We're a young company building a walk-behind vacuum manipulator for glass panes, and six glazing firms want their first units this spring. Today three or four people carry a 250 kg pane. I want one person to walk it in and guide it by hand as if it weighed nothing. The pane's centre has to go anywhere from 1.0 to 2.0 m above the floor, all the way up in under 8 seconds. It must swing a quarter turn to either side, turn a quarter turn in its own plane either way, lean 8° forward or back, and shift 140 mm sideways. Panes start at 650 mm wide.

It works on building sites, in rain too. It has to pass a 900 by 2,000 mm doorway without a pane; anything that widens it for work may come off. Keep it under 400 kg. It must come apart with hand tools, and whatever doesn't roll must stay under 40 kg. Crews have a compressor hose with 8 bar and 700 litres a minute; sockets are rare. If the air fails or a hose is cut, the pane stays up and stays gripped. EN 13155 applies: with half the vacuum system gone, the rest must still hold twice the load. On level ground I want a margin of 1.3 against tipping forward.

We expect 60 a year, at about 11,000 euros each in parts and labour. A small steel fabricator will build them. There's no money for moulds or dies, and their machine tools take nothing longer than half a metre.

# The design

## What a 250 kg pane asks for

The pane weighs 2.45 kN. With the arm level, its face is 631 mm ahead of the front axle, so it tips the machine forward with 2.45 × 0.631 = 1.55 kN m. Swung a quarter turn, it hangs 276 mm to one side. These two cases shape the chassis. Guiding by hand calls for a lift that floats, not one that locks.

## Raising the pane through a 2 m door

| Option | At the brief's limits | Result |
|---|---|---|
| Fixed mast | Must stand over 2 m to hold a pane's centre there | Fails the door |
| Telescopic mast | Passes, but needs guides longer than the shop can machine | Out |
| Pivoted arm with levelling rod | Column 1,343 mm high | Chosen |
| Electric screw drive | 17.8 kN × 43 mm/s = 0.76 kW, plus battery; a self-locking screw cannot float | Out |
| Air cylinder, bore 160 | 17.8 kN / 20,106 mm² = 8.9 bar | More than the hose gives |
| Air cylinder, bore 200 | 17.8 kN / 31,416 mm² = 5.7 bar | Chosen |

Arm and levelling rod are both 1,200 mm between pins and form a parallelogram, so the head stays upright. From −30° to +45° the pane's centre travels from 847 to 2,296 mm.

The cylinder pushes on lugs 1,015 mm along the arm and 180 mm below its pin line. Its lever falls from 220 mm at level to 159 mm at the top, but the load's lever falls too. The pane therefore asks for 13.1 to 13.5 kN at every height, and one pressure balances it throughout. The empty arm adds an estimated 4.4 kN.

## A narrow chassis that stands wide

The front wheels stand 279 mm from the centre line, and with the arm fully raised the swung pane hangs almost above one of them. A fixed wide frame would not pass the door. Instead, two outriggers slide into a socket and put rollers 612 mm out. Each has a screw jack with 12 mm of travel either way.

Three steel weights sit on a shelf behind the column. Each is 380 × 125 × 80 mm and weighs 30.5 kg with its handles. They act 1,452 mm behind the front axle: 91 kg × 9.81 × 1.452 m = 1.30 kN m. Placing them far back keeps the total mass down.

## Each axis: asked and given

- **Lift:** 3.9 kN m asked at level; 19.5 kN × 0.22 m = 4.3 kN m at the regulator's 6.2 bar.
- **Swivel:** with the pane leant forward and shifted fully, 2.45 × 0.299 = 0.73 kN m on two 32008 taper bearings. The 40 mm spindle sees about 117 MPa from it.
- **Side shift:** at 10° forward, 2.45 × 0.218 = 0.53 kN m about a size 30 profile rail rated for 1.8. Travel is 160 mm.
- **Tilt:** 0.54 kN m from the pane at 10° forward. Two 80 mm cylinders pull 6.6 kN on at least 102 mm, which gives 0.67. One 100 mm cylinder with a 25 mm rod would give 0.53 and fail.
- **Rotation:** by hand on bearings 6005 and 6008. A spring plunger locks it every 45°.
- **Steering:** a tiller turns the rear wheel pair; 100 N at 448 mm gives 45 N m.

The arm is an 80 × 100 × 3 mm box. The cylinder pushes almost along it, so about 2.5 kN of cross force returns to the arm's pivot. Where the side plates begin, 2.5 × 0.86 = 2.1 kN m makes about 70 MPa in bending.

## Holding on to the glass

Four 260 mm cups sit on a cross, in two separate circuits of two opposite cups. At the alarm level of −0.7 bar, a pair pulls 2 × 49,087 mm² × 0.07 MPa = 6.9 kN. At a friction of 0.5 it holds 1.4 rated panes.

A factor of two needs cups of about 309 mm. The inner sleeves for narrow panes are only 304 mm apart, so larger cups need a new cross. At 260 mm the first units miss the factor at 250 kg.

## When air or a pane is lost

A blocking valve on the lift cylinder is shut unless up, down or float is held; cut the hose then, and the pane sinks. Piloted check valves hold the tilt. Each vacuum circuit has its own check valve and reserve. A push-button bleed valve on the cylinder lowers the arm without air. If a pane breaks away, an oil brake in the lift rod stops the arm from leaping; an estimated 50 mm jump remains, and has to be measured before release.

Release takes two buttons and a cylinder pressure below 1.5 bar, so a hanging pane keeps the release shut. The empty arm alone takes about 1.4 bar, so panes under about 6 kg leave it open: a further lock for them has to be worked out, then tested. Eight AA cells feed only the alarm.

## Sixty a year from a small shop

No piece that the shop makes needs a mould or die. Large frames are reamed in line after welding; only small weldments go on a machine. Swivel and kingpin share one bearing unit, and nine 25 mm pins come in three lengths. Both choices serve the cost aim.

| Pieces | Material | Process |
|---|---|---|
| Spine, column, castor, arm, head frames | S355; castor cowl, saddle web and rail sleeves S235 | Laser-cut plate and sawn sections, welded |
| Column handles, grips, hand ring | S235 tube | Bent or rolled |
| Cabinet, lid | DC01, 1.5 mm | Laser-cut, folded |
| Air panel | Aluminium 6061-T6, 6 mm | Laser-cut, tapped |
| Bearing housings, hub | S355 | Turned; seats bored after welding |
| Pins, spindles, hub shaft | 42CrMo4 | Turned, ground |
| Index disc and ring | S355, zinc plated | Laser-cut |
| Cup stems; springs | Stainless 420; 304 | Turned; coiled |
| Weights | S235 flat bar | Sawn, drilled, tapped |

Cylinders, valves, ejectors, cups, wheels, rail and bearings are bought, which shortens the way to the first units.

## Hoses, assembly and service

Hoses leave couplings in the cabinet's roof. Three go down the column to the lift cylinder, and two run along the arm in clamps, with slack loops at the joints. Both vacuum tubes pass through the hub shaft's 18 mm bore and twist with the cross.

Spine and column are welded separately and joined by two pins. The cabinet hooks on, then arm, cylinder, head and cups follow. The weights go on last and come off first; without arm and head they would tip the chassis backwards. In case the arm comes off first, the two weight rods run on below the shelf as feet, 250 mm apart and 40 mm above the floor. They stop the chassis at about 5°; without them it would fall to 11°, onto the end of a beam 40 mm wide. Linch pins keep the joints, and a grease nipple serves each taper-bearing unit.

## Check against the brief

- **250 kg, floating:** 5.7 of 6.2 bar by estimate; the empty arm has to be weighed to settle it. Feel, and one person's pushing and steering of some 580 kg, to be tested.
- **Height 1.0 to 2.0 m:** met, 847 to 2,296 mm.
- **Full lift under 8 s:** to be tested; 12°/s gives 6.3 s and takes about 540 litres a minute of the 700.
- **Swing, turn, shift:** met, ±90°, ±90° and 160 mm, as long as the swung pane's lower edge stays above the 250 mm front wheels. With its centre at 1.0 m, that allows panes up to 1,500 mm tall; the buyer must be asked whether taller ones have to swing that low.
- **Lean 8°:** ±10° within 55° of swivel. Beyond that, forward tilt is cut off to keep the pane off the grips: missed there. A pane leant first can still be swung onto the hands, which step 5 must end.
- **650 mm panes:** met; the cups close to 564 mm.
- **Doorway:** met, with 21 mm to spare. Cups and tiller span 879 mm with the outriggers off, the tiller straight and its brake lever up. With the arm lowered, column and hoses stay below 1.5 m.
- **Under 400 kg:** to be weighed. The budget is 290 kg; adding up the pieces comes nearer 330.
- **40 kg pieces, hand tools:** weights met at 30.5 kg. Spine and column each roll on their own pair of wheels. The cylinder is near 30 kg, and the head parts at its tilt hinge; both to be weighed, like arm and cabinet. Linch pins, bolts and hose couplings need only hand tools: met.
- **Loss of air or hose:** missed for the lift hose with a button held; the rest to be tested.
- **EN 13155, factor two on one circuit:** missed at 250 kg (1.4); reached only up to 175 kg, and only if wet glass gives the friction of 0.5.
- **Forward margin 1.3:** estimated at 1.5 before the pane is moved out; to be tested.
- **Rain:** mostly coated or plated steel, sealed bearings and a drained spine; to be tested.
- **Shop limits:** met; no moulds or dies, and long pieces are only cut, bent, or drilled, reamed and tapped in jigs.
- **11,000 euros:** not costed; parts, and the hours for 60 a year, have to be added up before release. Laser-cut weldments, the shared bearing unit and common pins serve it.
- **First six this spring:** not shown; delivery times and the steps below have to be scheduled.

Three weak spots remain. Only the lightly loaded rear wheels are braked, so it parks on level ground only. With the pane raised and swung, the estimate for tipping sideways is a slope of 8° to 10°, even on the outriggers. The feet under the weight shelf ground at the foot of a ramp steeper than about 5°, and catch on sills over 40 mm.

Still to be done, not yet in the model that follows, and all holding up its release:

1. Measure friction on wet glass, then fit cups of at least 309 mm. They add 25 mm in the doorway, so their outer places must move in.
2. Fit a hose-break valve to the lift cylinder's port in place of the throttle there, so that a cut hose's full flow shuts it; its closing flow has to be worked out.
3. Brake the front wheels too. The lever's 6 mm of pull is used up at the rear, so the front brake and how it is applied have to be worked out.
4. Lengthen the outriggers; by how much has to be worked out.
5. Move the pane, together with its tilt hinge, out from the swivel until, leant first and then swung, it clears the hands. The distance has to be worked out before the counterweights and the outriggers' length, for it costs margin both forward and sideways.
6. Make the feet under the weight shelf retractable, so that they are down only while the machine is put together or taken apart; their lock has to be worked out.
7. Add the further release lock for panes under about 6 kg.

design.py (build123d, millimetres) builds the pieces and their assembly, and ends with product, the parts list, where each made piece names the folder of its shop programs. Its other words: bodies: what moves as one, the first standing still; joins: how the copies of a body hold; joints: a tree, each at 0 in the pose drawn; stops: copies that meet at the end of a range; loops: pins that close a linkage; couples: gears, screws, belts and cables; followers: pushed along until they touch; rolls: how it runs on the floor; springs: their two ends; cables: drawn only; order: each copy with the way it comes from, and how far; show: about six seconds of the product at work; along: threaded on before the wire is fixed; carries: the load of its use; yearly: how many are made in a year; spec: the ratings, loads, sizes and flows of such a product; drives: what moves each axis; tools: tool points with their payload. Part 1 of 5:

FILE: design.py
"""Walk-behind glass handler: an air-balanced arm with a four-cup vacuum head on a knock-down chassis.

x runs across the machine to its right, y forward, z up. Pairs of numbers are (y, z) unless named otherwise.
"""

from functools import cache
from math import asin, atan2, ceil, cos, degrees, dist, hypot, radians, sin, sqrt, tan

from build123d import *


# ---------------------------------------------------------------- Pose
LIFT = 30  # arm above level
TILT = 5  # top of the pane leaning away
STEER = -26

# ---------------------------------------------------------------- Ranges
LIFT_RANGE = (-30, 45)
STEER_RANGE = 45  # the tiller swings between cabinet and lift cylinder
SWIVEL_RANGE = 90
SHIFT_RANGE = 80
TILT_RANGE = 10
TURN_RANGE = 90
OVERTURN, OVERTRAVEL = 0.5, 2  # degrees and mm from a lock's last slot to the stop

# ---------------------------------------------------------------- Shared sizes
CHEEK_T = 8
PLATE_T = 10
WEB_T = 6
FORK_GAP = 92  # between the column's cheeks and between the tilt hinge's lugs
PIN_D = 25
PIN_PLAY = 0.08
PIN_HEAD = (42, 6)  # diameter, height
PIN_KEY_D, PIN_KEY_HOLE_D, PIN_KEY_DROP = 4, 5.2, 16.5  # a spring pin under each pin keeps it from turning
PIN_WASHER_T = 4
PIN_SHIM = (37, 26, 1.5)  # under each pin's washer, DIN 988: where raw plates and coats come out thick, a thinner one is fitted, or none
LINCH_D, LINCH_HOLE_D, LINCH_WIRE = 6, 6.2, 2.5
LINCH_RISE, LINCH_END = 3.5, 9  # from a linch pin's middle to the face that it holds, and to the end of its pin
CHAIN_D, CHAIN_SCREW_D, CHAIN_SAG = 3, 5, 50
COLUMN_CHAIN, LUG_CHAIN, SOCKET_CHAIN = (-65, 10), (-45, 95), (65, 45)  # from a pin, or from the socket, to its chain's screw
BOSS_D = 40
BUSH_D, BUSH_L, BUSH_FLANGE = 28, 21.5, (35, 1.5)  # wrapped flanged bush, ISO 3547
END_PLAY = 0.5
SEAT_GRIP = 0.02  # of a rolling bearing in its seat, N7
BUSH_GRIP = 0.06  # of a bush or a spring pin in its hole
SEAL_GRIP = 0.25
RUBBER_GRIP = 0.965  # a sleeve's or cuff's bore, of what it is stretched over
WELD_PLAY = 0.2  # of a tube in the hole that it is welded into
BOLT_D, BOLT_HOLE_D = 16, 16.2  # at the tilt cylinders' eyes
AXLE_THREAD = (10, 22, 28)  # in the end of each axle: size, depth, drilled depth
SUNK_M10, SUNK_M5 = (11, 22.4), (5.5, 11.2)  # hole and countersink, ISO 10642
SUNK_M8 = (9, 14)  # hole and counterbore, ISO 4762

# ---------------------------------------------------------------- Spine and front axle
SPINE_W, SPINE_T, SPINE_R = 80, 4, 10
SPINE_Z = (85, 205)
SPINE_NOSE_Y = 1085
SPINE_DRAIN_D, SPINE_DRAIN_BACK = 10, 20  # in the floor, behind the nose: it lets out the rain that falls into the spine's open top
KNEE_Y = 710
SPINE_SLOPE, SPINE_DEPTH, SPINE_RISE = 39, 143, 845
SPINE_PIN_RISES = (635, 795)  # up the slope from the knee
SPINE_SLOT = (26.2, 25.2)  # in the column, for the upper pin: it takes up the two weldments' difference in pitch
WHEEL_D, TYRE_W, TYRE_H, HUB_W = 250, 50, 28, 56
AXLE_Y = 1040
AXLE_D, AXLE_WALL, AXLE_L = 50, 4, 480
JOURNAL_D, JOURNAL_L, SHOULDER_D = 24.99, 55.5, 30  # for bearings 6005
STUB_PLUG, STUB_COLLAR, STUB_SHOULDER = 30, 8, 3
BEARING_6005 = (25, 47, 12)
AXLE_WASHER = (30, 10.5, 2.5)

# ---------------------------------------------------------------- Outriggers
SOCKET_AT = (865, 140)
SOCKET_W, SOCKET_WALL, SOCKET_L = 60, 4.5, 300
GUSSET, GUSSET_RELIEF = 100, 10
OUTRIGGER_W, OUTRIGGER_WALL = 50, 3
OUTRIGGER_X = (40, 540)
OUTRIGGER_BOLT_X, OUTRIGGER_HOLE_D = 120, 13  # the bolt is only a pin: its nut is run up to the socket, not tightened
OUTRIGGER_LEAN = 0.5  # its jack has lifted it through its play in the socket
ROLLER_D, ROLLER_W, ROLLER_BORE = 100, 35, 20
ROLLER_COLLAR = 9
# Each leg is a screw jack: it is run down until its roller bears, and up for a rough way
JACK_Z, JACK_TRAVEL = (80, 170), 12  # the guide's ends; the leg's travel each way
JACK_SCREW, JACK_HOLE_D, JACK_COLLAR_H = (12, 60), 13, 14.4  # its collar is a locknut under the cap
JACK_SPRING, JACK_SPRING_H = (25, 12.2, 0.7), 1  # a disc spring under its head, pressed from 1.6 to that height: its 600 N of drag keep the setting
LEG_W, LEG_WALL, LEG_TOE = 40, 3, 22  # toe: below the roller's axis

# ---------------------------------------------------------------- Column
ARM_PIVOT = (15, 1130)
LEVEL_OFFSET = (-45, 150)  # from each pivot of the arm to that of the levelling rod
CYLINDER_PIVOT = (15, 910)
COLUMN_FOOT_Z = 300
COLUMN_REAR_Y = -115
COLUMN_OUTLINE = (
    (0, COLUMN_FOOT_Z), (98, COLUMN_FOOT_Z), (98, 500, 20), (232, 392, 20), (258, 410, 15), (258, 560, 30), (105, 700, 40),
    (105, 1000, 60), (60, 1085, 60), (60, 1265, 60), (30, 1343, 30), (-108, 1343, 30), (-123, 1290, 60), (-123, 1170, 40),
    (-170, 1094, 15), (COLUMN_REAR_Y, 1015, 20), (COLUMN_REAR_Y, 430, 30), (-35, 350, 10), (-35, 335), (0, 335, 8),
)
COLUMN_BACK_Z, COLUMN_BACK_Y = (440, 1000), -99
TIE_H, TIE_T = 60, 3
TIE_PLACES = ((90, 430), (95, 775), (-108, 1235))
COLUMN_FOOT = (128, 136)
KINGPIN_SCREW_R = 64  # their heads are the steering's stops
KINGPIN_Y, TRAIL = 32, 25  # the rear wheels trail like a castor
REAR_WHEEL_X = 100
CASTOR_PLATE_W, CASTOR_REAR_Y = 120, -25
COWL_D, COWL_WALL, COWL_H, COWL_DRAIN_D = 108, 3.6, 92, 6
STEER_STOP = (14, 80, 10)  # out from the cowl, high, thick
CASTOR_LUG_X, CASTOR_SPIGOT_D = 38, 24
HANDLE_D, HANDLE_WALL, HANDLE_R = 22, 1.5, 50
HANDLE_LEGS = (35, 70, 270)  # straights: out of the cheek, slanted, upright
HANDLE_AT = (-28, 1222)

# ---------------------------------------------------------------- Tiller and parking brake; from the rear wheels' axis
TILLER_D, TILLER_WALL, TILLER_R = 30, 2, 60  # 100 N at its grip turns the standing castor
TILLER_AT, TILLER_X, TILLER_TOP, TILLER_EAR = (156, 66), 448, 875, 24  # at both locks its grip stays 100 clear of cabinet and lift cylinder, ISO 13854
BRAKE_BAR, BRAKE_GAP, BRAKE_TRAVEL = 25, 2, 6  # a square bar that the cable's sheath pushes against both tyres
BRAKE_PLAY = 0.5  # of the bar in its windows
FERRULE_THREAD, STUD_THREAD = (12, 1.75), (8, 1.25)  # the ends of the sheath and of the wire; the stud takes up the tyres' wear
FERRULE_L, STUD_ENDS, WIRE_D, SHEATH_D = 22, (-24, 10), 3, 6
BRAKE_LEVER_Z, BRAKE_LEVER_OUT, BRAKE_LEVER_L, BRAKE_LEVER_SWING = 445, 36, 140, 90  # it stands up when the brake is off, and lies down below the cabinet
BRAKE_LEVER_TURN = -80
BRAKE_EYE_R, BRAKE_CRANK, BRAKE_OUTLET_Z = 12, 8.5, -34  # from the lever's pivot: its eye, the wire's nipple, and where the sheath leaves the clamp
BRAKE_PAST_CENTRE, BRAKE_NOSE = 10, 20  # set, the nipple is so many degrees past centre, and the wire holds the lever on the clamp's nose, so far out
BRAKE_WIRE_GAP, BRAKE_FLARE = 6.2, (14, 16)  # the wire swings between the lever's cheeks and trunnions, and in a flared bore so wide and deep

# ---------------------------------------------------------------- Swivel and kingpin bearing unit
HOUSING_D, HOUSING_L, HOUSING_BORE = 90, 120, 60
BEARING_32008 = (40, 68, 19)
SEAL_D, SEAL_W = 50, 8
SEAT_DEPTH = SEAL_W + 1 + BEARING_32008[2]
FLANGE_D, FLANGE_T, FLANGE_PCD = 84, 12, 66
SPIGOT_D, SPIGOT_H = 30, 4
HOUSING_DROP = 24  # from the flange's face to the housing
SEAL_RING_L = 11
NIPPLE_THREAD, NIPPLE_DROP = (6, 1), 34  # below the housing's top, between the bearings
NUT_KMK8 = (40, 58, 11)
NUT_KMK5 = (25, 38, 9)
FINE_PITCH, RELIEF_W, RELIEF_DEPTH = 1.5, 3, 1.1  # the slotted nuts' threads, and the relief behind them

# ---------------------------------------------------------------- Counterweights
RAIL_SECTION = (60, 40, 4)  # deep, high, wall
RAIL_SLEEVE = (14, 9)  # carries a bolt's pull through the rail
RAIL_L = 440
RAIL_Z = (705, 975)
STRUT_W, STRUT_WALL, STRUT_LEAN, STRUT_TOP_Y = 40, 4, 9, -137
STAY_Z, STAY_EAR, STAY_TONGUE = 450, 12, 8  # a forked plate props the strut against the column, behind the tank
BEAM_Z = 105
WEIGHT = (380, 125, 80)
WEIGHT_COUNT = 3
WEIGHT_Y = -412
WEIGHT_ROD_X, WEIGHT_ROD_D, WEIGHT_HOLE_D = 125, 25, 26
WEIGHT_FOOT_Z = 40  # the rods run on below the shelf as feet: they catch the chassis if the arm comes off before the weights
WEIGHT_SLACK = 6  # under the linch pins: three raw bars of +-1.5 and their coats take up to 5.1
SHELF_W = 310
WEIGHT_HANDLE_D, WEIGHT_HANDLE_L, WEIGHT_STUD_L = 30, 125, 22
WEIGHT_THREAD = (16, 27, 34)  # size, depth, drilled depth

# ---------------------------------------------------------------- Cabinet and tank
CABINET = (580, 390, 155)  # wide, high, deep
CABINET_Z = 825
SHEET_T, SHEET_R = 1.5, 2
CORNER_GAP, CORNER_RELIEF = 0.3, 2
LID_DEPTH, LID_PLAY, LID_STANDOFF = 35, 1, 3
LID_SCREW_X, LID_SCREW_RISE, LID_TOP_SCREW_IN = 235, 38, 12
CLINCH_D = 6.4  # for self-clinching nuts M5
LID_LUG = (30, 32, 48, 3)  # wide, foot, upright, thick
CABINET_BOLT_X, PANEL_SCREW_X = 165, 255
HOOK_X, HOOK_T, HOOK_H, HOOK_NOSE, HOOK_PLAY = 120, 4, 20, 10, 0.5  # the cabinet hangs on the upper rail while it is bolted
PANEL = (540, 304, 6)
PANEL_GAP, PANEL_SPACER = 10, (20, 8)  # tapped, and welded to the cabinet's back
INLET_Z, INLET_OUT = 855, 36  # the air inlet: height, and distance from the panel
GLAND_D = 20
DRAIN_X, DRAIN_D, GROMMET_D = -268, 6, 10
EXHAUST_D, EXHAUST_PITCH, EXHAUST_OUT = 8, 14, 54  # holes in the floor let out the exhaust air and the buzzer's sound
ROOF_Y = -245
ROOF_FITTINGS = {  # x, hole
    "sense": (-235, 12), "pilot": (-160, 32), "gauge": (-55, 12), "beacon": (36, 22), "lift": (139, 22), "head": (192, 32), "block": (245, 22),
}
GAUGE_SCREW_PITCH = 70
TANK_D, TANK_L, TANK_WALL = 140, 510, 2.5
TANK_AT = (-262, 505)
TANK_FOOT_X, TANK_BOLT_PITCH, TANK_FOOT_T = 175, 44, 4
TANK_ELBOW_RISE, ELBOW_RISE = 55, 16
TANK_INLET_X, TANK_DRAIN_X = 170, -110
PORT = (12, 1.5)  # pneumatic ports M12x1.5, ISO 6149
BIG_PORT, VALVE_PORT = (22, 1.5), (16, 1.5)
FITTING_L = 14
VALVE_L, VALVE_PIN_D, VALVE_COLLAR = 44, 8, (8, 12)  # the two plunger valves; the collar's ends are taken from the valve's seat
# The air logic on the panel: size, its two screws (x, y), the step (x, y) and middle of its row of push-in ports, their tubes, its places
UNIT_FOOT = 4  # under the screws' heads: each unit comes off from the front
VALVE = (28, 96, 35), ((0, -41), (0, 41)), ((0, 14), (0, 0))
SENSOR = (96, 28, 35), ((-41, 0), (41, 0)), ((14, 0), (0, 0))
AIR_UNITS = {
    "Service unit": ((56, 56, 64), ((-21, -21), (21, 21)), None, {}, ((-232, 15),)),
    "Air manifold": ((150, 28, 48), ((-68, -8), (68, 8)), ((16, 0), (0, 0)), dict(floor=4, empty=4, tilt=6, load=4, trip=4, vacuum=6, booster=10), ((-85, 15),)),
    "Balance regulator": ((50, 46, 46), ((-19, 0), (19, 0)), ((24, 0), (0, -15)), dict(inlet=4, outlet=4), ((-150, 80), (-90, 80), (-30, 80))),
    "Pilot reservoir": ((110, 66, 12), ((-48, 25), (48, 25)), ((24, 0), (0, 25)), dict(booster=4, floor=4, track=4), ((-105, -46),)),
    "Selector valve": (*VALVE, dict(empty=4, load=4, switch=4, outlet=4, good=4), ((16, 60),)),
    "Tilt valve": (*VALVE, dict(back=4, inlet=6, rod=6, piston=6, forth=4), ((50, 52),)),
    "Vacuum valve": (*VALVE[:2], ((0, 12), (0, 0)), dict(inlet=6, outlet=6, switch=4, reset=4, release=4, grip=4), ((84, 44),)),
    "Tracking valve": (*VALVE, dict(sense=4, trim=4, block=4, run=4, store=4), ((126, -14),)),
    "Trip valve": (*SENSOR, dict(outlet=4, inlet=4), ((125, -118),)),
    "Sense guard": (*SENSOR, dict(good=4, switch=4, block=4, run=4, sense=4), ((20, -54),)),
    "Sense manifold": (*SENSOR, dict(guard=4, track=4, inlet=4, switch=4, gauge=4), ((205, -66),)),
    "Booster": ((60, 56, 64), ((-24, -22), (24, 22)), ((0, 20), (-19, 4)), dict(inlet=10, pilot=4), ((139, 88),)),
    "Pressure switch": ((34, 18, 30), ((-11, 0), (11, 0)), ((0, 0), (0, 0)), dict(inlet=4), ((180, -26), (230, -26), (222, 56))),
    "Battery box": ((116, 60, 34), ((-50, -22), (50, 22)), None, {}, ((-100, -116),)),
}
BOARD = (80, 56, 1.6)  # low-vacuum alarm
BOARD_AT, BOARD_HOLES, STANDOFF_L = (5, -112), (70, 46), 12
BOARD_PLUGS = {"battery": (-32, 0, 2), "armed": (-14, 21, 2), "good": (0, 21, 3), "beacon": (14, 21, 3)}  # middles and poles of the headers
PLUG_PITCH = 2.5

# ---------------------------------------------------------------- Arm and levelling rod; pairs are (along, above) the line of its pins
ARM_L = 1200
ARM_SECTION = (80, 100, 3)
ARM_RISE = 10
ARM_ENDS = (-45, 1055)
CAP_T, VENT_D = 4, 6
LUG_PIN = (1015, -180)
ARM_SIDE_CIRCLES = ((868, -32, 8), (850, -125, -60), (*LUG_PIN, 45), (1112, -88, -50), (ARM_L, 0, 36), (1070, 22, 30), (868, 44, 8))
GRIP_AT = (935, 8)
GRIP_D, GRIP_WALL, GRIP_R = 25, 2.5, 40
GRIP_LEGS = (40, 245)
GRIP_FOOT, GRIP_SCREWS = (64, 72), (44, 52)
CLAMP_PLACES = (330, 620, 930)
CLAMP_HOSE_X, CLAMP_H, CLAMP_FOOT, CLAMP_SCREW_D = 24, 28, 12, 4
HEAD_HOSE_D, PILOT_HOSE_D, LIFT_HOSE_D, BLOCK_HOSE_D = 20, 16, 14, 12
HAND_VALVE_BODY, HAND_VALVE_Y, HAND_VALVE_Z = (52, 72, 100), -12, 120  # it stands on the grip's sleeve, below the sweep of the upright cross, and also fits the left grip
BUTTON_D, BUTTON_PITCH = 15, (26, 23)
LOOP_PORT_X, LOOP_PORT_Z = 5, 88  # the two tubes to the swivel valve
LEVEL_D, LEVEL_WALL, LEVEL_INSET = 25, 3, 17  # inset: from a pin to the tube's notched end
# Rod ends, ISO 12240-4 series K: bore, head, width, ball, ball width, reach
ROD_END_16 = (16, 42, 15, 28.6, 21, 65)
ROD_END_35 = (35, 80, 28, 57.2, 43, 125)
EYE_SPACER_D = 42  # two stepped spacers centre the lift cylinder's eye and bush it down to the pin

# ---------------------------------------------------------------- Lift cylinder; along its axis from the rear pin
# ISO 15552, bore 200, with its ports on the end faces and a lengthened rod
LIFT_CAP, LIFT_TIE_PITCH = 220, 175
LIFT_BORE, LIFT_STROKE, LIFT_ROD_D, LIFT_CAP_T, LIFT_PISTON = 200, 270, 40, 45, 90
LIFT_THREAD, LIFT_THREAD_L, LIFT_NUT_H = (36, 2), 72, 14
LIFT_REAR = 185
LIFT_NECK = (75, 50)
FOOT_W, FOOT_T, FOOT_HOLE_D, FOOT_LUG_X, FOOT_THREAD_L = 204, 8, 17, 30, 24
LIFT_PORT_RISE, LIFT_VENT_DROP = 45, 72
LIFT_GROOVE = (5, 3)  # for sensors, along each rib of the profile
THROTTLE_L, THROTTLE_BORE, BLOCKING_L, BLOCKING_PORT_X = 24, 3.5, 52, 21  # all hexagons stand clear of the foot plate
FUSE_THREAD, FUSE_L = (5, 0.8), 16  # in the blocking valve's sensing port
LOWERING_X, LOWERING_BORE = 72, 1.5  # on the rear cap, outside the right cheek
INTERLOCK_RISE, INTERLOCK_NOSE, INTERLOCK_REACH = 82, 12, 7  # reach: of its plunger into the cylinder
OIL_BORE, OIL_STEM_D, OIL_PISTON, OIL_GLAND, OIL_RESERVE = 28, 12, 20, 25, 60  # the oil brake in the hollow rod
BELLOWS_D, BELLOWS_FOLDS, BELLOWS_DEPTH, BELLOWS_CUFF = 74, 16, 10, 20

# ---------------------------------------------------------------- Tip bracket; from the arm's tip pin
TIP_GAP = 56
SWIVEL_AT = (180, 120)  # the middle of the index disc's face
NECK_H, NECK_WEB_L, NECK_WEB_T = 100, 90, 4
DISC_D, DISC_T, DISC_BORE, DISC_SCREW_PCD = 200, 10, 56, 79
DISC_THREAD = (5, 11, 15)  # size, depth, drilled depth
SWIVEL_VALVE_R, SWIVEL_NOSE = 78, 16  # under the disc's front; the saddle plate holds its plunger down up to 55 degrees of swivel
SWIVEL_DOME, SWIVEL_PRESS = (14, 3), 2  # that plunger's head, and how far it is pressed

# ---------------------------------------------------------------- Saddle, slide and tilt base; from the index disc's face
SADDLE_Z = HOUSING_DROP - DISC_T
SWIVEL_LOCK_R, SWIVEL_STOP_R, INDEX_STEP = 87, 60, 45
LOCK_PIN_D, LOCK_STROKE, LOCK_THREAD_L = 8, 9, 42
LOCK_SLOT = (10.3, 8.3)  # long across the travel, so that the pin always finds it
SADDLE_T, SADDLE_W, SADDLE_FRONT, SADDLE_SINK = 15, 124, 102, 8.5
SEAT_CUT, SEAT_PLAY = 1, 0.1  # the seats of rail and carriage are milled after welding, each with a shoulder
SLIDE_Y = 70  # under the tilt hinge; at no swivel and shift does the rail come round to the levelling rod's eye
SLIDE_RAIL = (360, 28, 28)  # profile rail size 30, ISO 12090
SLIDE_H, SLIDE_PITCH, SLIDE_SINK = 42, 40, 12
CARRIAGE, CARRIAGE_SCREWS, CARRIAGE_THREAD_L = (132, 60, 36), (60, 40), 12
SLIDE_STOP = (24, 8.5, 9)  # diameter, bore, height
SADDLE_WEB = (190, 30, 5, 6)  # wide, flange, thick, bend radius
SADDLE_WEB_Y, SHIFT_LOCK_Y, SHIFT_LOCK_STEP = -38, -58, 40
BASE_Y, BASE_FLANGE, BASE_R = (-72, 117), 56, 15
BASE_WINDOW = (130, 56, 12)  # over the saddle's screws
HINGE_AT = (68, 112)
EYE_AT = (-37, 104)
TILT_X = 110
JUNCTION_AT, JUNCTION_SCREWS = (-157, 22), 26  # x, y
EJECTOR, EJECTOR_AT, EJECTOR_SCREWS, EJECTOR_COVER_H = (44, 70, 44), (156, 40), 30, 14  # one for each pair of cups, stacked

# ---------------------------------------------------------------- Tilting member; from the tilt hinge
MEMBER_GAP = 64
CROSS_SHAFT_AT, CROSS_SHAFT_D = (-105, 265), 30
HUB_Z = 85
MEMBER_EYE_R, WALL_Y = 28, 48  # the wall stands so far forward that a swivelled pane clears the grips, and the inner stems the tilt base
HUB_Y = (-20, 80)
HUB_D, HUB_HEAD_D = 60, 80
BEARING_6008 = (40, 68, 15)
MEMBER_WEB_L, MEMBER_WEB_AT, MEMBER_WEB_LEAN = 110, (-58, 185), 118
TILT_BORE, TILT_ROD_D, TILT_CAP, TILT_CAP_T, TILT_PISTON = 80, 20, 96, 18, 22
TILT_BARREL = (32, 130)  # along its axis from the cross shaft
TILT_EYE_W = 32

# ---------------------------------------------------------------- Cross and cups; forward from the tilt hinge
RING_Y = 82
INDEX_RING = (190, 86, 6)
TURN_LOCK_R, TURN_STOP_R = 80, 56
LOCK_BOSS_D, TURN_STOP_D = 28, 18  # both reach from the hub wall's back to the hub's face
SHAFT_LAND_D, SHAFT_BORE = 48, 18
RESERVE_D, RESERVE_H, RESERVE_R, RESERVE_SINK = 72, 78, 80, 7  # between the spokes
RESERVE_IN, RESERVE_OUT = 42, 58  # heights of its ports
CUP_R = 395  # from the hub to each cup
INNER_CUP_R = 215  # the stems are moved to these sleeves for narrow panes
SPOKE_W, SPOKE_WALL, SPOKE_ENDS = 40, 2, (46, 425)
HOOP_D, HOOP_WALL, HOOP_R = 22, 1.5, 260
STEM_D, STEM_COLLAR_D, STEM_SLEEVE_D, STEM_SLEEVE_L = 16, 22, 24.8, 50
CUP_GAP, CUP_TRAVEL = 35, 10  # between spoke and cup
CUP_D, CUP_PLATE_D, CUP_H, CUP_PORT_R = 260, 212, 35, 60
CUP_BOSS, CUP_THREAD_L = (25, 7), 26  # the boss centres the spring
CUP_SPRING = (32, 3, 45, 4)  # outside, wire, free length, active coils; the brake has the same spring


# ---------------------------------------------------------------- Sizes that follow
def polar(r, angle):
    return r * cos(radians(angle)), r * sin(radians(angle))


def turned_by(point, angle):
    c, s = polar(1, angle)
    return point[0] * c - point[1] * s, point[0] * s + point[1] * c


def plus(a, b):
    return a[0] + b[0], a[1] + b[1]


def heading(a, b):
    return degrees(atan2(b[1] - a[1], b[0] - a[0]))


def up_spine(rise, below):
    """A point of the spine's slope: so far up it from the knee, and so far below its top."""
    return plus((KNEE_Y, SPINE_Z[1]), turned_by((-rise, -below), -SPINE_SLOPE))


def lug_pin(lift):
    return plus(ARM_PIVOT, turned_by(LUG_PIN, lift))


def lift_length(lift):
    return dist(CYLINDER_PIVOT, lug_pin(lift))


def cross_shaft(tilt):
    return plus(HINGE_AT, turned_by(CROSS_SHAFT_AT, -tilt))


def tilt_length(tilt):
    return dist(EYE_AT, cross_shaft(tilt))


SIDES = (-1, 1)
AXLE_Z = WHEEL_D / 2
SPINE_INNER = SPINE_W - 2 * SPINE_T
SPINE_PINS = [up_spine(rise, SPINE_DEPTH / 2) for rise in SPINE_PIN_RISES]
KNEE_LOW = (KNEE_Y + ((SPINE_Z[1] - SPINE_Z[0]) * cos(radians(SPINE_SLOPE)) - SPINE_DEPTH) / sin(radians(SPINE_SLOPE)), SPINE_Z[0])
KNEE_HIGH = (KNEE_Y - SPINE_T * tan(radians(SPINE_SLOPE / 2)), SPINE_Z[1] - SPINE_T)
SPINE_FLOOR_LEGS = (SPINE_NOSE_Y - KNEE_LOW[0], dist(KNEE_LOW, up_spine(SPINE_RISE, SPINE_DEPTH)))
SPINE_DRAIN = (0, SPINE_DRAIN_BACK - SPINE_FLOOR_LEGS[0])  # (x, y) from the floor's knee
SPINE_ROOF_LEGS = (SPINE_NOSE_Y - KNEE_HIGH[0], dist(KNEE_HIGH, up_spine(SPINE_RISE, SPINE_T)))
FRONT_WHEEL_X = AXLE_L / 2 + STUB_COLLAR + STUB_SHOULDER + HUB_W / 2
JACK_X = OUTRIGGER_X[1] + OUTRIGGER_W / 2
JACK_CAP_Z = JACK_Z[1] - WEB_T
LEG_TOP = round(JACK_CAP_Z - JACK_COLLAR_H - JACK_TRAVEL - PLATE_T)
ROLLER_X = JACK_X + LEG_W / 2 + ROLLER_COLLAR
OUTRIGGER_MIDDLE = (OUTRIGGER_X[0] + SOCKET_L / 2) / 2  # of its length in the socket
OUTRIGGER_REACH = (OUTRIGGER_X[1] - OUTRIGGER_MIDDLE) / cos(radians(OUTRIGGER_LEAN))
LEVEL_PIVOT = plus(ARM_PIVOT, LEVEL_OFFSET)
COLUMN_CHAIN_SCREWS = [plus(pin, COLUMN_CHAIN) for pin in (*SPINE_PINS, CYLINDER_PIVOT, LEVEL_PIVOT)]
LUG_CHAIN_SCREW, SOCKET_CHAIN_SCREW = plus(LUG_PIN, LUG_CHAIN), plus(SOCKET_AT, SOCKET_CHAIN)
FORK_GRIP = FORK_GAP + 2 * CHEEK_T
ARM_GRIP = ARM_SECTION[0] + 2 * CHEEK_T
TIP_GRIP = TIP_GAP + 2 * WEB_T
LONG_BOSS_L, SHORT_BOSS_L, NARROW_BOSS_L = (gap - 2 * (BUSH_FLANGE[1] + END_PLAY) for gap in (FORK_GAP, ARM_SECTION[0], TIP_GAP))
CASTOR_Z = COLUMN_FOOT_Z - HOUSING_L - HOUSING_DROP
CASTOR_LUG_H = 2 * (CASTOR_Z - PLATE_T - AXLE_Z)
REAR_SHOULDER_L = REAR_WHEEL_X - HUB_W / 2 - CASTOR_LUG_X - PLATE_T
BRAKE_Y = WHEEL_D / 2 + BRAKE_GAP
SPRING_SEAT_Y = BRAKE_Y - CUP_GAP
BRAKE_NIPPLE = polar(BRAKE_CRANK, 90 + BRAKE_LEVER_SWING - BRAKE_PAST_CENTRE)  # (x, z) from the lever's pivot, with the brake off
KINGPIN_SCREW_ANGLE = STEER_RANGE + degrees(asin((STEER_STOP[2] + 16) / 2 / KINGPIN_SCREW_R))  # heads of 16 meet the stop
KINGPIN_SCREWS = [polar(KINGPIN_SCREW_R, side + s * KINGPIN_SCREW_ANGLE) for side in (180, 0) for s in SIDES]
TILLER_START = CASTOR_LUG_X + PLATE_T + 4
TILLER_LEGS = (TILLER_START + TILLER_X - TILLER_R, TILLER_TOP - TILLER_AT[1] - TILLER_R)
RAIL_Y = COLUMN_REAR_Y - RAIL_SECTION[0] / 2
STRUT_TOP_Z = RAIL_Z[0] - RAIL_SECTION[1] / 2
STRUT_L = (STRUT_TOP_Z - BEAM_Z) / cos(radians(STRUT_LEAN))
STRUT_FOOT_Y = STRUT_TOP_Y - STRUT_L * sin(radians(STRUT_LEAN))
STRUT_MITRE = (90 - STRUT_LEAN) / 2
STAY_Y = STRUT_TOP_Y - (STRUT_TOP_Z - STAY_Z - WEB_T) * tan(radians(STRUT_LEAN))  # the strut's middle in the stay's upper face
BEAM_L = STRUT_FOOT_Y - WEIGHT_Y + WEIGHT[1] / 4
SHELF_Z = BEAM_Z + STRUT_W / 2
WEIGHT_ZS = [SHELF_Z + PLATE_T + k * WEIGHT[2] for k in range(WEIGHT_COUNT)]
WEIGHT_ROD_HOLE = PLATE_T + WEIGHT_COUNT * WEIGHT[2] + WEIGHT_SLACK + LINCH_RISE
CABINET_Y = COLUMN_REAR_Y - RAIL_SECTION[0]
CABINET_FLOOR, CABINET_ROOF = (CABINET_Z + s * CABINET[1] / 2 for s in SIDES)
LID = (*(v + 2 * (LID_PLAY + SHEET_T) for v in CABINET[:2]), LID_DEPTH)
LID_Y = CABINET_Y - CABINET[2] - LID_STANDOFF - SHEET_T
LID_Z = CABINET_Z - LID_PLAY  # its upper rim lies on the roof
LID_TOP_SCREW_Y = CABINET_Y - CABINET[2] + LID_TOP_SCREW_IN
PANEL_Y = CABINET_Y - SHEET_T - PANEL_GAP
PANEL_Z = sum(RAIL_Z) / 2
INLET_Y = PANEL_Y - PANEL[2] - INLET_OUT
SOCKET_OUT = PANEL_Y - PANEL[2] - ROOF_Y  # from the panel to the couplings in the roof
TANK_BOLTS = [(s * TANK_FOOT_X, TANK_AT[0] + k * TANK_BOLT_PITCH / 2) for s in SIDES for k in SIDES]
UNIT_SCREWS = [plus(place, screw) for _, screws, _, _, places in AIR_UNITS.values() for place in places for screw in screws]
CABINET_BOLTS, PANEL_SCREWS = ([(s * x, z) for s in SIDES for z in RAIL_Z] for x in (CABINET_BOLT_X, PANEL_SCREW_X))
BOARD_SCREWS = [(BOARD_AT[0] + i * BOARD_HOLES[0] / 2, BOARD_AT[1] + j * BOARD_HOLES[1] / 2) for i in SIDES for j in SIDES]
ARM_TOP = ARM_RISE + ARM_SECTION[1] / 2
LIFT_L = lift_length(LIFT)
LIFT_BARREL = (LIFT_REAR, LIFT_REAR + 2 * LIFT_CAP_T + LIFT_PISTON + LIFT_STROKE)
LIFT_SPARE = (LIFT_STROKE - lift_length(LIFT_RANGE[1]) + lift_length(LIFT_RANGE[0])) / 2  # at each end of the stroke
LIFT_PISTON_AT = LIFT_REAR + LIFT_CAP_T + LIFT_SPARE + LIFT_L - lift_length(LIFT_RANGE[0])
LIFT_ROD_L = LIFT_L - ROD_END_35[5] - LIFT_NUT_H - 4 - LIFT_PISTON_AT  # to its shoulder, behind the locknut
INTERLOCK_TRAVEL, SWIVEL_TRAVEL = (0, INTERLOCK_REACH + 1), (SWIVEL_PRESS, 1)  # out and back
OIL_STEM_L = OIL_GLAND + LIFT_STROKE + 2 + OIL_PISTON
BELLOWS_AT = LIFT_BARREL[1] + LIFT_NECK[1] - BELLOWS_CUFF
BELLOWS_L = LIFT_PISTON_AT + LIFT_ROD_L - BELLOWS_AT
NECK_END = SWIVEL_AT[0] - sqrt((HOUSING_D / 2) ** 2 - (TIP_GAP / 2) ** 2)
SADDLE_TOP = SADDLE_Z + SADDLE_T
CARRIAGE_Z = SADDLE_TOP - SEAT_CUT
SLIDE_TOP = CARRIAGE_Z + SLIDE_H
BASE_Z = SLIDE_TOP - SEAT_CUT
BASE_TOP = BASE_Z + PLATE_T
SADDLE_WEB_H = BASE_Z - 3 - SADDLE_TOP
SHIFT_END = SHIFT_RANGE + OVERTRAVEL
SLIDE_STOP_X = SHIFT_END + (CARRIAGE[0] + SLIDE_STOP[0]) / 2  # on the rail's last holes
SLIDE_SCREW_XS = [k * SLIDE_PITCH for k in range(-3, 4)]
SLIDE_HOLE_XS = [-SLIDE_STOP_X, *SLIDE_SCREW_XS, SLIDE_STOP_X]
CARRIAGE_HOLES = [(i * CARRIAGE_SCREWS[0] / 2, SLIDE_Y + j * CARRIAGE_SCREWS[1] / 2) for i in SIDES for j in SIDES]
SWIVEL_SLOTS = [(*polar(SWIVEL_LOCK_R, a - 90), a - 90) for a in range(-SWIVEL_RANGE, SWIVEL_RANGE + 1, INDEX_STEP)]  # x, y, angle
TURN_SLOTS = [(*polar(TURN_LOCK_R, a), a) for a in range(-TURN_RANGE, TURN_RANGE + 1, INDEX_STEP)]
SHIFT_SLOTS = [(x, 0, 90) for x in range(-SHIFT_RANGE, SHIFT_RANGE + 1, SHIFT_LOCK_STEP)]
SWIVEL_END, TURN_END = SWIVEL_RANGE + OVERTURN, TURN_RANGE + OVERTURN
FLANGE_HOLES = [polar(FLANGE_PCD / 2, 45 + 90 * k) for k in range(4)]
DISC_HOLES = [polar(DISC_SCREW_PCD / 2, 45 + 90 * k) for k in range(4)]
SWIVEL_STOPS = [polar(SWIVEL_STOP_R, 90 + s * (SWIVEL_END + 2 * degrees(asin(16 / 2 / SWIVEL_STOP_R)))) for s in SIDES]  # heads of 16 meet
RING_SCREWS = [polar(TURN_STOP_R, 180 + s * (TURN_END + 2 * degrees(asin((13 + TURN_STOP_D) / 4 / TURN_STOP_R)))) for s in SIDES]  # heads of 13 meet the stop
RING_SCREWS += [polar(TURN_LOCK_R, 180 + s * 20) for s in SIDES]
SHAFT_HOLES = [polar(FLANGE_PCD / 2, 90 * k) for k in range(4)]
SPOKE_ANGLES = [45 + 90 * k for k in range(4)]
TILT_L = tilt_length(TILT)
TILT_PISTON_AT = TILT_BARREL[0] + TILT_CAP_T + 1.5 + TILT_L - tilt_length(-TILT_RANGE)
TILT_ROD_L = TILT_L - ROD_END_16[5] - 11 - TILT_PISTON_AT
CROSS_SHAFT_L = 2 * TILT_X + TILT_EYE_W + 2 * END_PLAY
POST_L = HUB_Y[1] - WALL_Y
CROSS_PLATE_Y = RING_Y + INDEX_RING[2]
SPOKE_Y = CROSS_PLATE_Y + PLATE_T
CUP_Y = SPOKE_Y + SPOKE_W + CUP_GAP
STEM_L = CUP_GAP + (SPOKE_W + STEM_SLEEVE_L) / 2  # from the cup to the washer


# ---------------------------------------------------------------- Sketches and features that several pieces use
def rounded(*corners):
    """A face through corners (x, y), or (x, y, radius)."""
    with BuildSketch() as face:
        Polygon(*[corner[:2] for corner in corners], align=None)
        for x, y, radius in (corner for corner in corners if len(corner) == 3):
            fillet(face.vertices().sort_by_distance((x, y, 0))[0], radius)
    return face.sketch


def mirrored(*corners):
    """A face that is symmetric about its y axis, from the corners of its right half."""
    return rounded(*corners, *[(-c[0], *c[1:]) for c in corners[::-1]])


def wrapped(*circles):
    """A face wrapped anticlockwise round circles (x, y, radius); a negative radius is a hollow."""
    runs = []
    for (x0, y0, r0), (x1, y1, r1) in zip(circles, circles[1:] + circles[:1]):
        way, lean = Vector(x1 - x0, y1 - y0).normalized(), (r0 - r1) / hypot(x1 - x0, y1 - y0)
        out = way * lean + Vector(way.Y, -way.X) * sqrt(1 - lean**2)
        runs.append((Vector(x0, y0) + out * r0, Vector(x1, y1) + out * r1))
    with BuildSketch() as face:
        with BuildLine():
            for (a, b), (c, _) in zip(runs, runs[1:] + runs[:1]):
                Line(a, b)
                if (c - b).length > 0.001:
                    TangentArc(b, c, tangent=b - a)
        make_face()
    return face.sketch


def box_section(w, h, wall):
    """Cold-formed hollow section, EN 10219."""
    with BuildSketch() as section:
        RectangleRounded(w, h, 2 * wall)
        RectangleRounded(w - 2 * wall, h - 2 * wall, wall, mode=Mode.SUBTRACT)
    return section.sketch


def fold_section(level, leg, angle, t, r):
    """A folded strip seen along x: it lies on z = 0 up to its outer corner at the origin, and rises from there."""
    tip = polar(leg, angle)
    return Plane.YZ * rounded((-level, 0), (0, 0, r + t), tip, plus(tip, polar(t, angle + 90)), (-t * tan(radians(angle / 2)), t, r), (-level, t))


def half_section(outside, inside=(), start=0, c=0.5):
    """Half the section of a turned piece along z, from steps (diameter, length); c breaks its outer edges."""

    def side(steps, sign):
        points, z = [], start
        for k, (d, length) in enumerate(steps):
            r = d / 2
            first = k == 0 or sign * (d - steps[k - 1][0]) > 4 * c
            last = k == len(steps) - 1 or sign * (d - steps[k + 1][0]) > 4 * c
            points += [(r - sign * c, z), (r, z + c)] if first and c and d else [(r, z)]
            z += length
            points += [(r, z - c), (r - sign * c, z)] if last and c and d else [(r, z)]
        return points

    return Plane.XZ * rounded(*side(outside, 1), *side(inside or [(0, sum(step[1] for step in outside))], -1)[::-1])


CUT = Mode.SUBTRACT
ACROSS, FORWARD, BACKWARD, FLIP = Rot(0, 90, 0), Rot(-90, 0, 0), Rot(90, 0, 0), Rot(180, 0, 0)  # turn z to +x, +y, -y and -z


def barrel(d, z0, z1, mode=Mode.ADD):
    with Locations((0, 0, (z0 + z1) / 2)):
        Cylinder(d / 2, abs(z1 - z0), mode=mode)


def block(w, h, z0, z1, mode=Mode.ADD):
    with Locations((0, 0, (z0 + z1) / 2)):
        Box(w, h, abs(z1 - z0), mode=mode)


def holes(d, *places):
    with Locations(*places):
        Hole(d / 2)


def blind_hole(d, depth, drilled):
    """A tapped hole down from the place, with the tap drill's run-on and point."""
    core = d - {5: 0.8, 10: 1.5, 16: 2}[d]
    barrel(d, -depth, 0, CUT)
    barrel(core, -drilled, 0, CUT)
    with Locations((0, 0, -drilled)):
        Cone(0, core / 2, core / 2 / tan(radians(59)), align=(Align.CENTER, Align.CENTER, Align.MAX), mode=CUT)


def lock_slots(slots):
    """Slots (x, y, angle) for a plunger's pin."""
    with BuildSketch() as face, Locations(*[Pos(x, y) * Rot(0, 0, angle) for x, y, angle in slots]):
        SlotOverall(*LOCK_SLOT)
    return face.sketch


def hexagon(flats, z=0):
    with BuildSketch(Plane.XY.offset(z)) as face:
        RegularPolygon(flats / 2, 6, major_radius=False)
    return face.sketch


def push_in(tube_d):
    """A push-in fitting that stands on the place."""
    barrel(tube_d + 5, 0, FITTING_L)
    barrel(tube_d + 0.2, 4, FITTING_L, CUT)


def bearing_seat(size):
    return size[1] - SEAT_GRIP, size[2]


def sleeve(d, bore, length, c=0.5):
    with BuildPart() as piece:
        revolve(half_section([(d, length)], [(bore, length)], c=c), Axis.Z)
    return piece.part


def strip(w, length, t):
    with BuildPart() as piece:
        block(w, length, 0, t)
    return piece.part


# ---------------------------------------------------------------- Spine, front axle and outriggers
@cache
def make_spine_side():
    with BuildPart() as side:
        extrude(rounded((*KNEE_LOW, SPINE_R + SPINE_T), (SPINE_NOSE_Y, SPINE_Z[0]), (SPINE_NOSE_Y, SPINE_Z[1]), (KNEE_Y, SPINE_Z[1], SPINE_R),
                        up_spine(SPINE_RISE, 0), up_spine(SPINE_RISE, SPINE_DEPTH)), SPINE_T)
        holes(BOSS_D + WELD_PLAY, *SPINE_PINS)
        holes(AXLE_D + WELD_PLAY, (AXLE_Y, AXLE_Z))
        holes(CHAIN_SCREW_D, SOCKET_CHAIN_SCREW)
        with BuildSketch(), Locations(SOCKET_AT):
            RectangleRounded(SOCKET_W + WELD_PLAY, SOCKET_W + WELD_PLAY, 2 * SOCKET_WALL)
        extrude(amount=SPINE_T, mode=CUT)
    return side.part


def spine_strip(legs, drain=None):
    with BuildPart() as piece:
        extrude(fold_section(*legs, SPINE_SLOPE, SPINE_T, SPINE_R), SPINE_INNER / 2, both=True)
        if drain:
            holes(SPINE_DRAIN_D, drain)
    return piece.part


@cache
def make_spine_floor():
    return spine_strip(SPINE_FLOOR_LEGS, SPINE_DRAIN)


@cache
def make_spine_roof():
    return spine_strip(SPINE_ROOF_LEGS)


@cache
def make_spine_nose():
    return strip(SPINE_INNER, SPINE_Z[1] - SPINE_Z[0] - 2 * SPINE_T, SPINE_T)


@cache
def make_spine_sleeve():
    return sleeve(BOSS_D, PIN_D, FORK_GAP - 2 * END_PLAY)


@cache
def make_axle_tube():
    return sleeve(AXLE_D, AXLE_D - 2 * AXLE_WALL, AXLE_L, c=0)


@cache
def make_stub_axle():
    with BuildPart() as stub:
        plug = AXLE_D - 2 * AXLE_WALL - 2 * WELD_PLAY
        revolve(half_section([(plug, STUB_PLUG), (AXLE_D - 4, STUB_COLLAR), (SHOULDER_D, STUB_SHOULDER), (JOURNAL_D, JOURNAL_L)], start=-STUB_PLUG), Axis.Z)
        with Locations((0, 0, STUB_COLLAR + STUB_SHOULDER + JOURNAL_L)):
            blind_hole(*AXLE_THREAD)
    return stub.part


@cache
def make_socket():
    with BuildPart() as socket:
        extrude(box_section(SOCKET_W, SOCKET_W, SOCKET_WALL), SOCKET_L / 2, both=True)
        holes(OUTRIGGER_HOLE_D, *[Pos(0, 0, s * OUTRIGGER_BOLT_X) * BACKWARD for s in SIDES])
    return socket.part


@cache
def make_socket_gusset():
    with BuildPart() as gusset:
        extrude(rounded((GUSSET_RELIEF, 0), (GUSSET, 0), (GUSSET, GUSSET_RELIEF), (GUSSET_RELIEF, GUSSET), (0, GUSSET), (0, GUSSET_RELIEF)), SPINE_T)
    return gusset.part


@cache
def make_outrigger():
    """Along z from the middle of its length in the socket; x is up."""
    with BuildPart() as beam:
        extrude(Pos(0, 0, OUTRIGGER_X[0] - OUTRIGGER_MIDDLE) * box_section(OUTRIGGER_W, OUTRIGGER_W, OUTRIGGER_WALL), OUTRIGGER_X[1])
        split(bisect_by=Plane((0, 0, OUTRIGGER_REACH), z_dir=(-tan(radians(OUTRIGGER_LEAN)), 0, 1)), keep=Keep.BOTTOM)
        holes(OUTRIGGER_HOLE_D, Pos(0, 0, OUTRIGGER_BOLT_X - OUTRIGGER_MIDDLE) * ACROSS)
    return beam.part


@cache
def make_jack_guide():
    with BuildPart() as guide:
        extrude(box_section(OUTRIGGER_W, OUTRIGGER_W, SOCKET_WALL), JACK_Z[1] - JACK_Z[0])
    return guide.part


def jack_plate(w, r, t, hole):
    with BuildPart() as plate:
        with BuildSketch():
            RectangleRounded(w, w, r)
        extrude(amount=t)
        holes(hole, (0, 0))
    return plate.part


@cache
def make_jack_cap():
    """Welded flush into the guide; the screw's collar bears under it."""
    return jack_plate(OUTRIGGER_W - 2 * (SOCKET_WALL + WELD_PLAY), SOCKET_WALL, WEB_T, JACK_HOLE_D)


@cache
def make_jack_nut():
    """Welded on the leg, inside its outline."""
    return jack_plate(LEG_W - LEG_WALL, 1.5 * LEG_WALL, PLATE_T, JACK_SCREW[0])


@cache
def make_outrigger_leg():
    """Along z; the origin is on the roller's axis."""
    with BuildPart() as leg:
        extrude(Pos(0, 0, -LEG_TOE) * box_section(LEG_W, LEG_W, LEG_WALL), LEG_TOE + LEG_TOP - ROLLER_D / 2)
        holes(ROLLER_BORE, ACROSS)
    return leg.part


@cache
def make_roller_stub():
    spigot = LEG_W + LEG_WALL  # through both walls of the leg
    with BuildPart() as stub:
        revolve(half_section([(ROLLER_BORE - WELD_PLAY, spigot), (SHOULDER_D, ROLLER_COLLAR), (ROLLER_BORE - 0.15, ROLLER_W + END_PLAY)], start=-spigot), Axis.Z)
        with Locations((0, 0, ROLLER_COLLAR + ROLLER_W + END_PLAY)):
            blind_hole(*AXLE_THREAD)
    return stub.part


@cache
def make_wheel_spacer():
    return sleeve(SHOULDER_D, BEARING_6005[0] + 0.2, HUB_W - 2 * BEARING_6005[2])


def keyed_holes(*places):
    """Holes for pins, each with one for its spring pin."""
    holes(PIN_D, *places)
    holes(PIN_KEY_D, *[(x, y - PIN_KEY_DROP) for x, y in places])


def headed_pin(grip):
    linch = grip + PIN_SHIM[2] + LINCH_RISE
    with BuildPart() as pin:
        revolve(half_section([PIN_HEAD, (PIN_D - PIN_PLAY, linch + LINCH_END)], start=-PIN_HEAD[1], c=1), Axis.Z)
        holes(LINCH_HOLE_D, Pos(0, 0, linch) * BACKWARD)
        holes(PIN_KEY_HOLE_D, (0, -PIN_KEY_DROP))
    return pin.part


@cache
def make_fork_pin():
    return headed_pin(FORK_GRIP + PIN_WASHER_T)


@cache
def make_arm_pin():
    return headed_pin(ARM_GRIP + PIN_WASHER_T)


@cache
def make_tip_pin():
    return headed_pin(TIP_GRIP + PIN_WASHER_T)

# ---------------------------------------------------------------- Column, castor and counterweights
@cache
def make_column_cheek():
    with BuildPart() as cheek:
        extrude(rounded(*COLUMN_OUTLINE), CHEEK_T)
        keyed_holes(ARM_PIVOT, CYLINDER_PIVOT, LEVEL_PIVOT, SPINE_PINS[0])
        with BuildSketch(), Locations(SPINE_PINS[1]):
            SlotOverall(*SPINE_SLOT, rotation=-SPINE_SLOPE)
        extrude(amount=CHEEK_T, mode=CUT)
        holes(PIN_KEY_D, plus(SPINE_PINS[1], (0, -PIN_KEY_DROP)))
        holes(CHAIN_SCREW_D, *COLUMN_CHAIN_SCREWS)
    return cheek.part


@cache
def make_column_back():
    return strip(FORK_GAP, COLUMN_BACK_Z[1] - COLUMN_BACK_Z[0], TIE_T)


@cache
def make_column_tie():
    return strip(FORK_GAP, TIE_H, TIE_T)


def kingpin_plate(screw_hole):
    with BuildPart() as plate:
        with BuildSketch():
            RectangleRounded(*COLUMN_FOOT, 12)
            Circle((HOUSING_D + WELD_PLAY) / 2, mode=CUT)
        extrude(amount=PLATE_T)
        holes(screw_hole, *KINGPIN_SCREWS)
    return plate.part


@cache
def make_column_foot():
    return kingpin_plate(10)


@cache
def make_kingpin_flange():
    """Welded round the housing, which is then bored and screwed under the column."""
    return kingpin_plate(11)


def bent_tube(d, wall, radius, legs, angles):
    """A tube that starts along x and bends toward y."""
    with BuildPart() as tube:
        with BuildLine() as path:
            last = Line((0, 0), (legs[0], 0))
            for angle, leg in zip(angles, legs[1:]):
                last = JernArc(last @ 1, last % 1, radius, angle)
                last = Line(last @ 1, last @ 1 + (last % 1) * leg)
        with BuildSketch(Plane.YZ):
            Circle(d / 2)
            Circle(d / 2 - wall, mode=CUT)
        sweep(path=path.wire())
    return tube.part


@cache
def make_column_handle():
    return bent_tube(HANDLE_D, HANDLE_WALL, HANDLE_R, HANDLE_LEGS + HANDLE_LEGS[1::-1], [45] * 4)


@cache
def make_cabinet_rail():
    with BuildPart() as rail:
        extrude(box_section(*RAIL_SECTION), RAIL_L / 2, both=True)
        holes(RAIL_SLEEVE[0] + WELD_PLAY, *[Pos(0, 0, s * CABINET_BOLT_X) * ACROSS for s in SIDES])
    return rail.part


@cache
def make_rail_sleeve():
    return sleeve(*RAIL_SLEEVE, RAIL_SECTION[0], c=0)


def mitred_tube(length, start, end):
    with BuildPart() as tube:
        extrude(Pos(0, 0, -STRUT_W) * box_section(STRUT_W, STRUT_W, STRUT_WALL), length + 2 * STRUT_W)
        split(bisect_by=Plane((0, 0, 0), z_dir=(-tan(radians(start)), 0, 1)), keep=Keep.TOP)
        split(bisect_by=Plane((0, 0, length), z_dir=(-tan(radians(end)), 0, 1)), keep=Keep.BOTTOM)
    return tube.part


@cache
def make_weight_strut():
    return mitred_tube(STRUT_L, -STRUT_MITRE, STRUT_LEAN)


@cache
def make_weight_beam():
    return mitred_tube(BEAM_L, -STRUT_MITRE, 0)


@cache
def make_weight_stay():
    """Its ears flank the strut, its shoulders bear on the cheeks' rear edges, and its tongue lies between the cheeks."""
    edge = COLUMN_REAR_Y - STAY_Y
    with BuildPart() as stay:
        with BuildSketch():
            add(mirrored((STRUT_W / 2 + STAY_EAR, -STRUT_W / 2, 5), (FORK_GRIP / 2, edge - STAY_EAR, 10), (FORK_GRIP / 2, edge), (FORK_GAP / 2, edge), (FORK_GAP / 2, edge + STAY_TONGUE)))
            with Locations((0, STRUT_W / 2 / cos(radians(STRUT_LEAN)))):
                RectangleRounded(STRUT_W + WELD_PLAY, 2 * STRUT_W, 2 * STRUT_WALL, align=(Align.CENTER, Align.MAX), mode=CUT)
        extrude(amount=WEB_T)
    return stay.part


@cache
def make_weight_shelf():
    with BuildPart() as shelf:
        with BuildSketch():
            RectangleRounded(SHELF_W, WEIGHT[1], 10)
        extrude(amount=PLATE_T)
        holes(WEIGHT_ROD_D + WELD_PLAY, *[(s * WEIGHT_ROD_X, 0) for s in SIDES])
    return shelf.part


@cache
def make_weight_rod():
    with BuildPart() as rod:
        revolve(half_section([(WEIGHT_ROD_D, SHELF_Z - WEIGHT_FOOT_Z + WEIGHT_ROD_HOLE + LINCH_END)], start=WEIGHT_FOOT_Z - SHELF_Z, c=1), Axis.Z)
        holes(LINCH_HOLE_D, Pos(0, 0, WEIGHT_ROD_HOLE) * BACKWARD)
    return rod.part


@cache
def make_weight():
    with BuildPart() as weight:
        block(*WEIGHT[:2], 0, WEIGHT[2])
        holes(WEIGHT_HOLE_D, *[(s * WEIGHT_ROD_X, 0) for s in SIDES])
        with Locations(*[Pos(s * WEIGHT[0] / 2, 0, WEIGHT[2] / 2) * Rot(0, s * 90, 0) for s in SIDES]):
            blind_hole(*WEIGHT_THREAD)
    return weight.part


@cache
def make_weight_handle():
    with BuildPart() as handle:
        revolve(half_section([(16, WEIGHT_STUD_L - 4), (13, 4), (WEIGHT_HANDLE_D, WEIGHT_HANDLE_L)], start=-WEIGHT_STUD_L, c=1), Axis.Z)
    return handle.part


@cache
def make_bearing_housing():
    seat = (bearing_seat(BEARING_32008)[0], SEAT_DEPTH)
    with BuildPart() as housing:
        revolve(half_section([(HOUSING_D, HOUSING_L)], [seat, (HOUSING_BORE, HOUSING_L - 2 * SEAT_DEPTH), seat]), Axis.Z)
        with Locations(*[(*at, HOUSING_L) for at in DISC_HOLES]):
            blind_hole(*DISC_THREAD)
        with Locations(Pos(-HOUSING_D / 2, 0, HOUSING_L - NIPPLE_DROP) * Rot(0, -90, 0)):
            Hole(NIPPLE_THREAD[0] / 2, HOUSING_D / 2)
    return housing.part


@cache
def make_spindle():
    land = HOUSING_DROP - FLANGE_T + SEAL_W + 1
    journal = HOUSING_L - 2 * (SEAL_W + 1) + SEAL_RING_L - RELIEF_W - 1
    thread = NUT_KMK8[2] + 4  # M40x1.5
    steps = [(NUT_KMK8[0], thread), (NUT_KMK8[0] - 2 * RELIEF_DEPTH, RELIEF_W), (BEARING_32008[0], journal), (SEAL_D, land), (FLANGE_D, FLANGE_T), (SPIGOT_D, SPIGOT_H)]
    with BuildPart() as spindle:
        revolve(half_section(steps, start=-sum(step[1] for step in steps[:-1]), c=0.6), Axis.Z)
        holes(10, *FLANGE_HOLES)
    return spindle.part


@cache
def make_seal_ring():
    return sleeve(SEAL_D, BEARING_32008[0] + 0.1, SEAL_RING_L)


def flange_seat(t):
    """The spindle's spigot and its four countersunk screws, in a plate that lies on the flange."""
    holes(SPIGOT_D + 0.2, (0, 0))
    with Locations(*[(*at, t) for at in FLANGE_HOLES]):
        CounterSinkHole(SUNK_M10[0] / 2, SUNK_M10[1] / 2, counter_sink_angle=90)


@cache
def make_castor_plate():
    rear, front = -CASTOR_PLATE_W / 2, SPRING_SEAT_Y - TRAIL
    with BuildPart() as plate:
        with BuildSketch(), Locations((0, (rear + front) / 2)):
            RectangleRounded(CASTOR_PLATE_W, front - rear, 7)
        extrude(amount=PLATE_T)
        flange_seat(PLATE_T)
        holes(COWL_DRAIN_D, (0, (FLANGE_D + COWL_D) / 4 - COWL_WALL / 2))
    return plate.part


@cache
def make_castor_cowl():
    return sleeve(COWL_D, COWL_D - 2 * COWL_WALL, COWL_H, c=0)


@cache
def make_steer_stop():
    return strip(*STEER_STOP)


@cache
def make_tiller():
    return bent_tube(TILLER_D, TILLER_WALL, TILLER_R, TILLER_LEGS, [90])


@cache
def make_castor_lug():
    """The window guides the brake's bar and ends its travel; the ear above it takes the tiller."""
    rear, front, half = CASTOR_REAR_Y - 7, BRAKE_Y + BRAKE_BAR + PLATE_T, CASTOR_LUG_H / 2
    ear, nose, top = TILLER_AT[0] - TILLER_EAR, TILLER_AT[0] + TILLER_EAR, TILLER_AT[1] + TILLER_EAR
    with BuildPart() as lug:
        with BuildSketch():
            add(rounded((rear, -half, 7), (front, -half, 7), (nose, half, 20), (nose, top, 20), (ear, top, 20), (ear, half, 3), (rear, half, 7)))
            with Locations((BRAKE_Y + (BRAKE_BAR - BRAKE_TRAVEL) / 2, 0)):
                Rectangle(BRAKE_BAR + BRAKE_TRAVEL, BRAKE_BAR + BRAKE_PLAY, mode=CUT)
        extrude(amount=PLATE_T)
        holes(CASTOR_SPIGOT_D + WELD_PLAY, (0, 0))
        holes(TILLER_D + WELD_PLAY, TILLER_AT)
    return lug.part


@cache
def make_castor_web():
    with BuildPart() as web:
        block(2 * CASTOR_LUG_X, CASTOR_LUG_H, 0, PLATE_T)
        holes(STUD_THREAD[0], (0, 0))
    return web.part


@cache
def make_rear_stub():
    with BuildPart() as stub:
        revolve(half_section([(CASTOR_SPIGOT_D, PLATE_T - 2), (SHOULDER_D, REAR_SHOULDER_L), (JOURNAL_D, JOURNAL_L)], start=2 - PLATE_T), Axis.Z)
        with Locations((0, 0, REAR_SHOULDER_L + JOURNAL_L)):
            blind_hole(*AXLE_THREAD)
    return stub.part


@cache
def make_brake_bar():
    with BuildPart() as bar:
        block(2 * REAR_WHEEL_X + TYRE_W, BRAKE_BAR, 0, BRAKE_BAR)
        holes(FERRULE_THREAD[0], (0, 0))
    return bar.part


# ---------------------------------------------------------------- Cabinet
def tray(w, h, depth):
    """A sheet with four rims folded up; above their bends the rims meet corner to corner."""
    bend = SHEET_R + SHEET_T
    with BuildPart() as piece:
        for k in range(4):
            along, out = (w, h) if k % 2 == 0 else (h, w)
            edge = Rot(0, 0, 90 * k) * Pos(0, out / 2)
            extrude(edge * fold_section(out / 2, depth, 90, SHEET_T, SHEET_R), along / 2 - bend - CORNER_RELIEF, both=True)
            with Locations(edge * Pos(0, -SHEET_T / 2)):
                block(along - 2 * (SHEET_T + CORNER_GAP), SHEET_T, bend + CORNER_RELIEF, depth)
    return piece.part
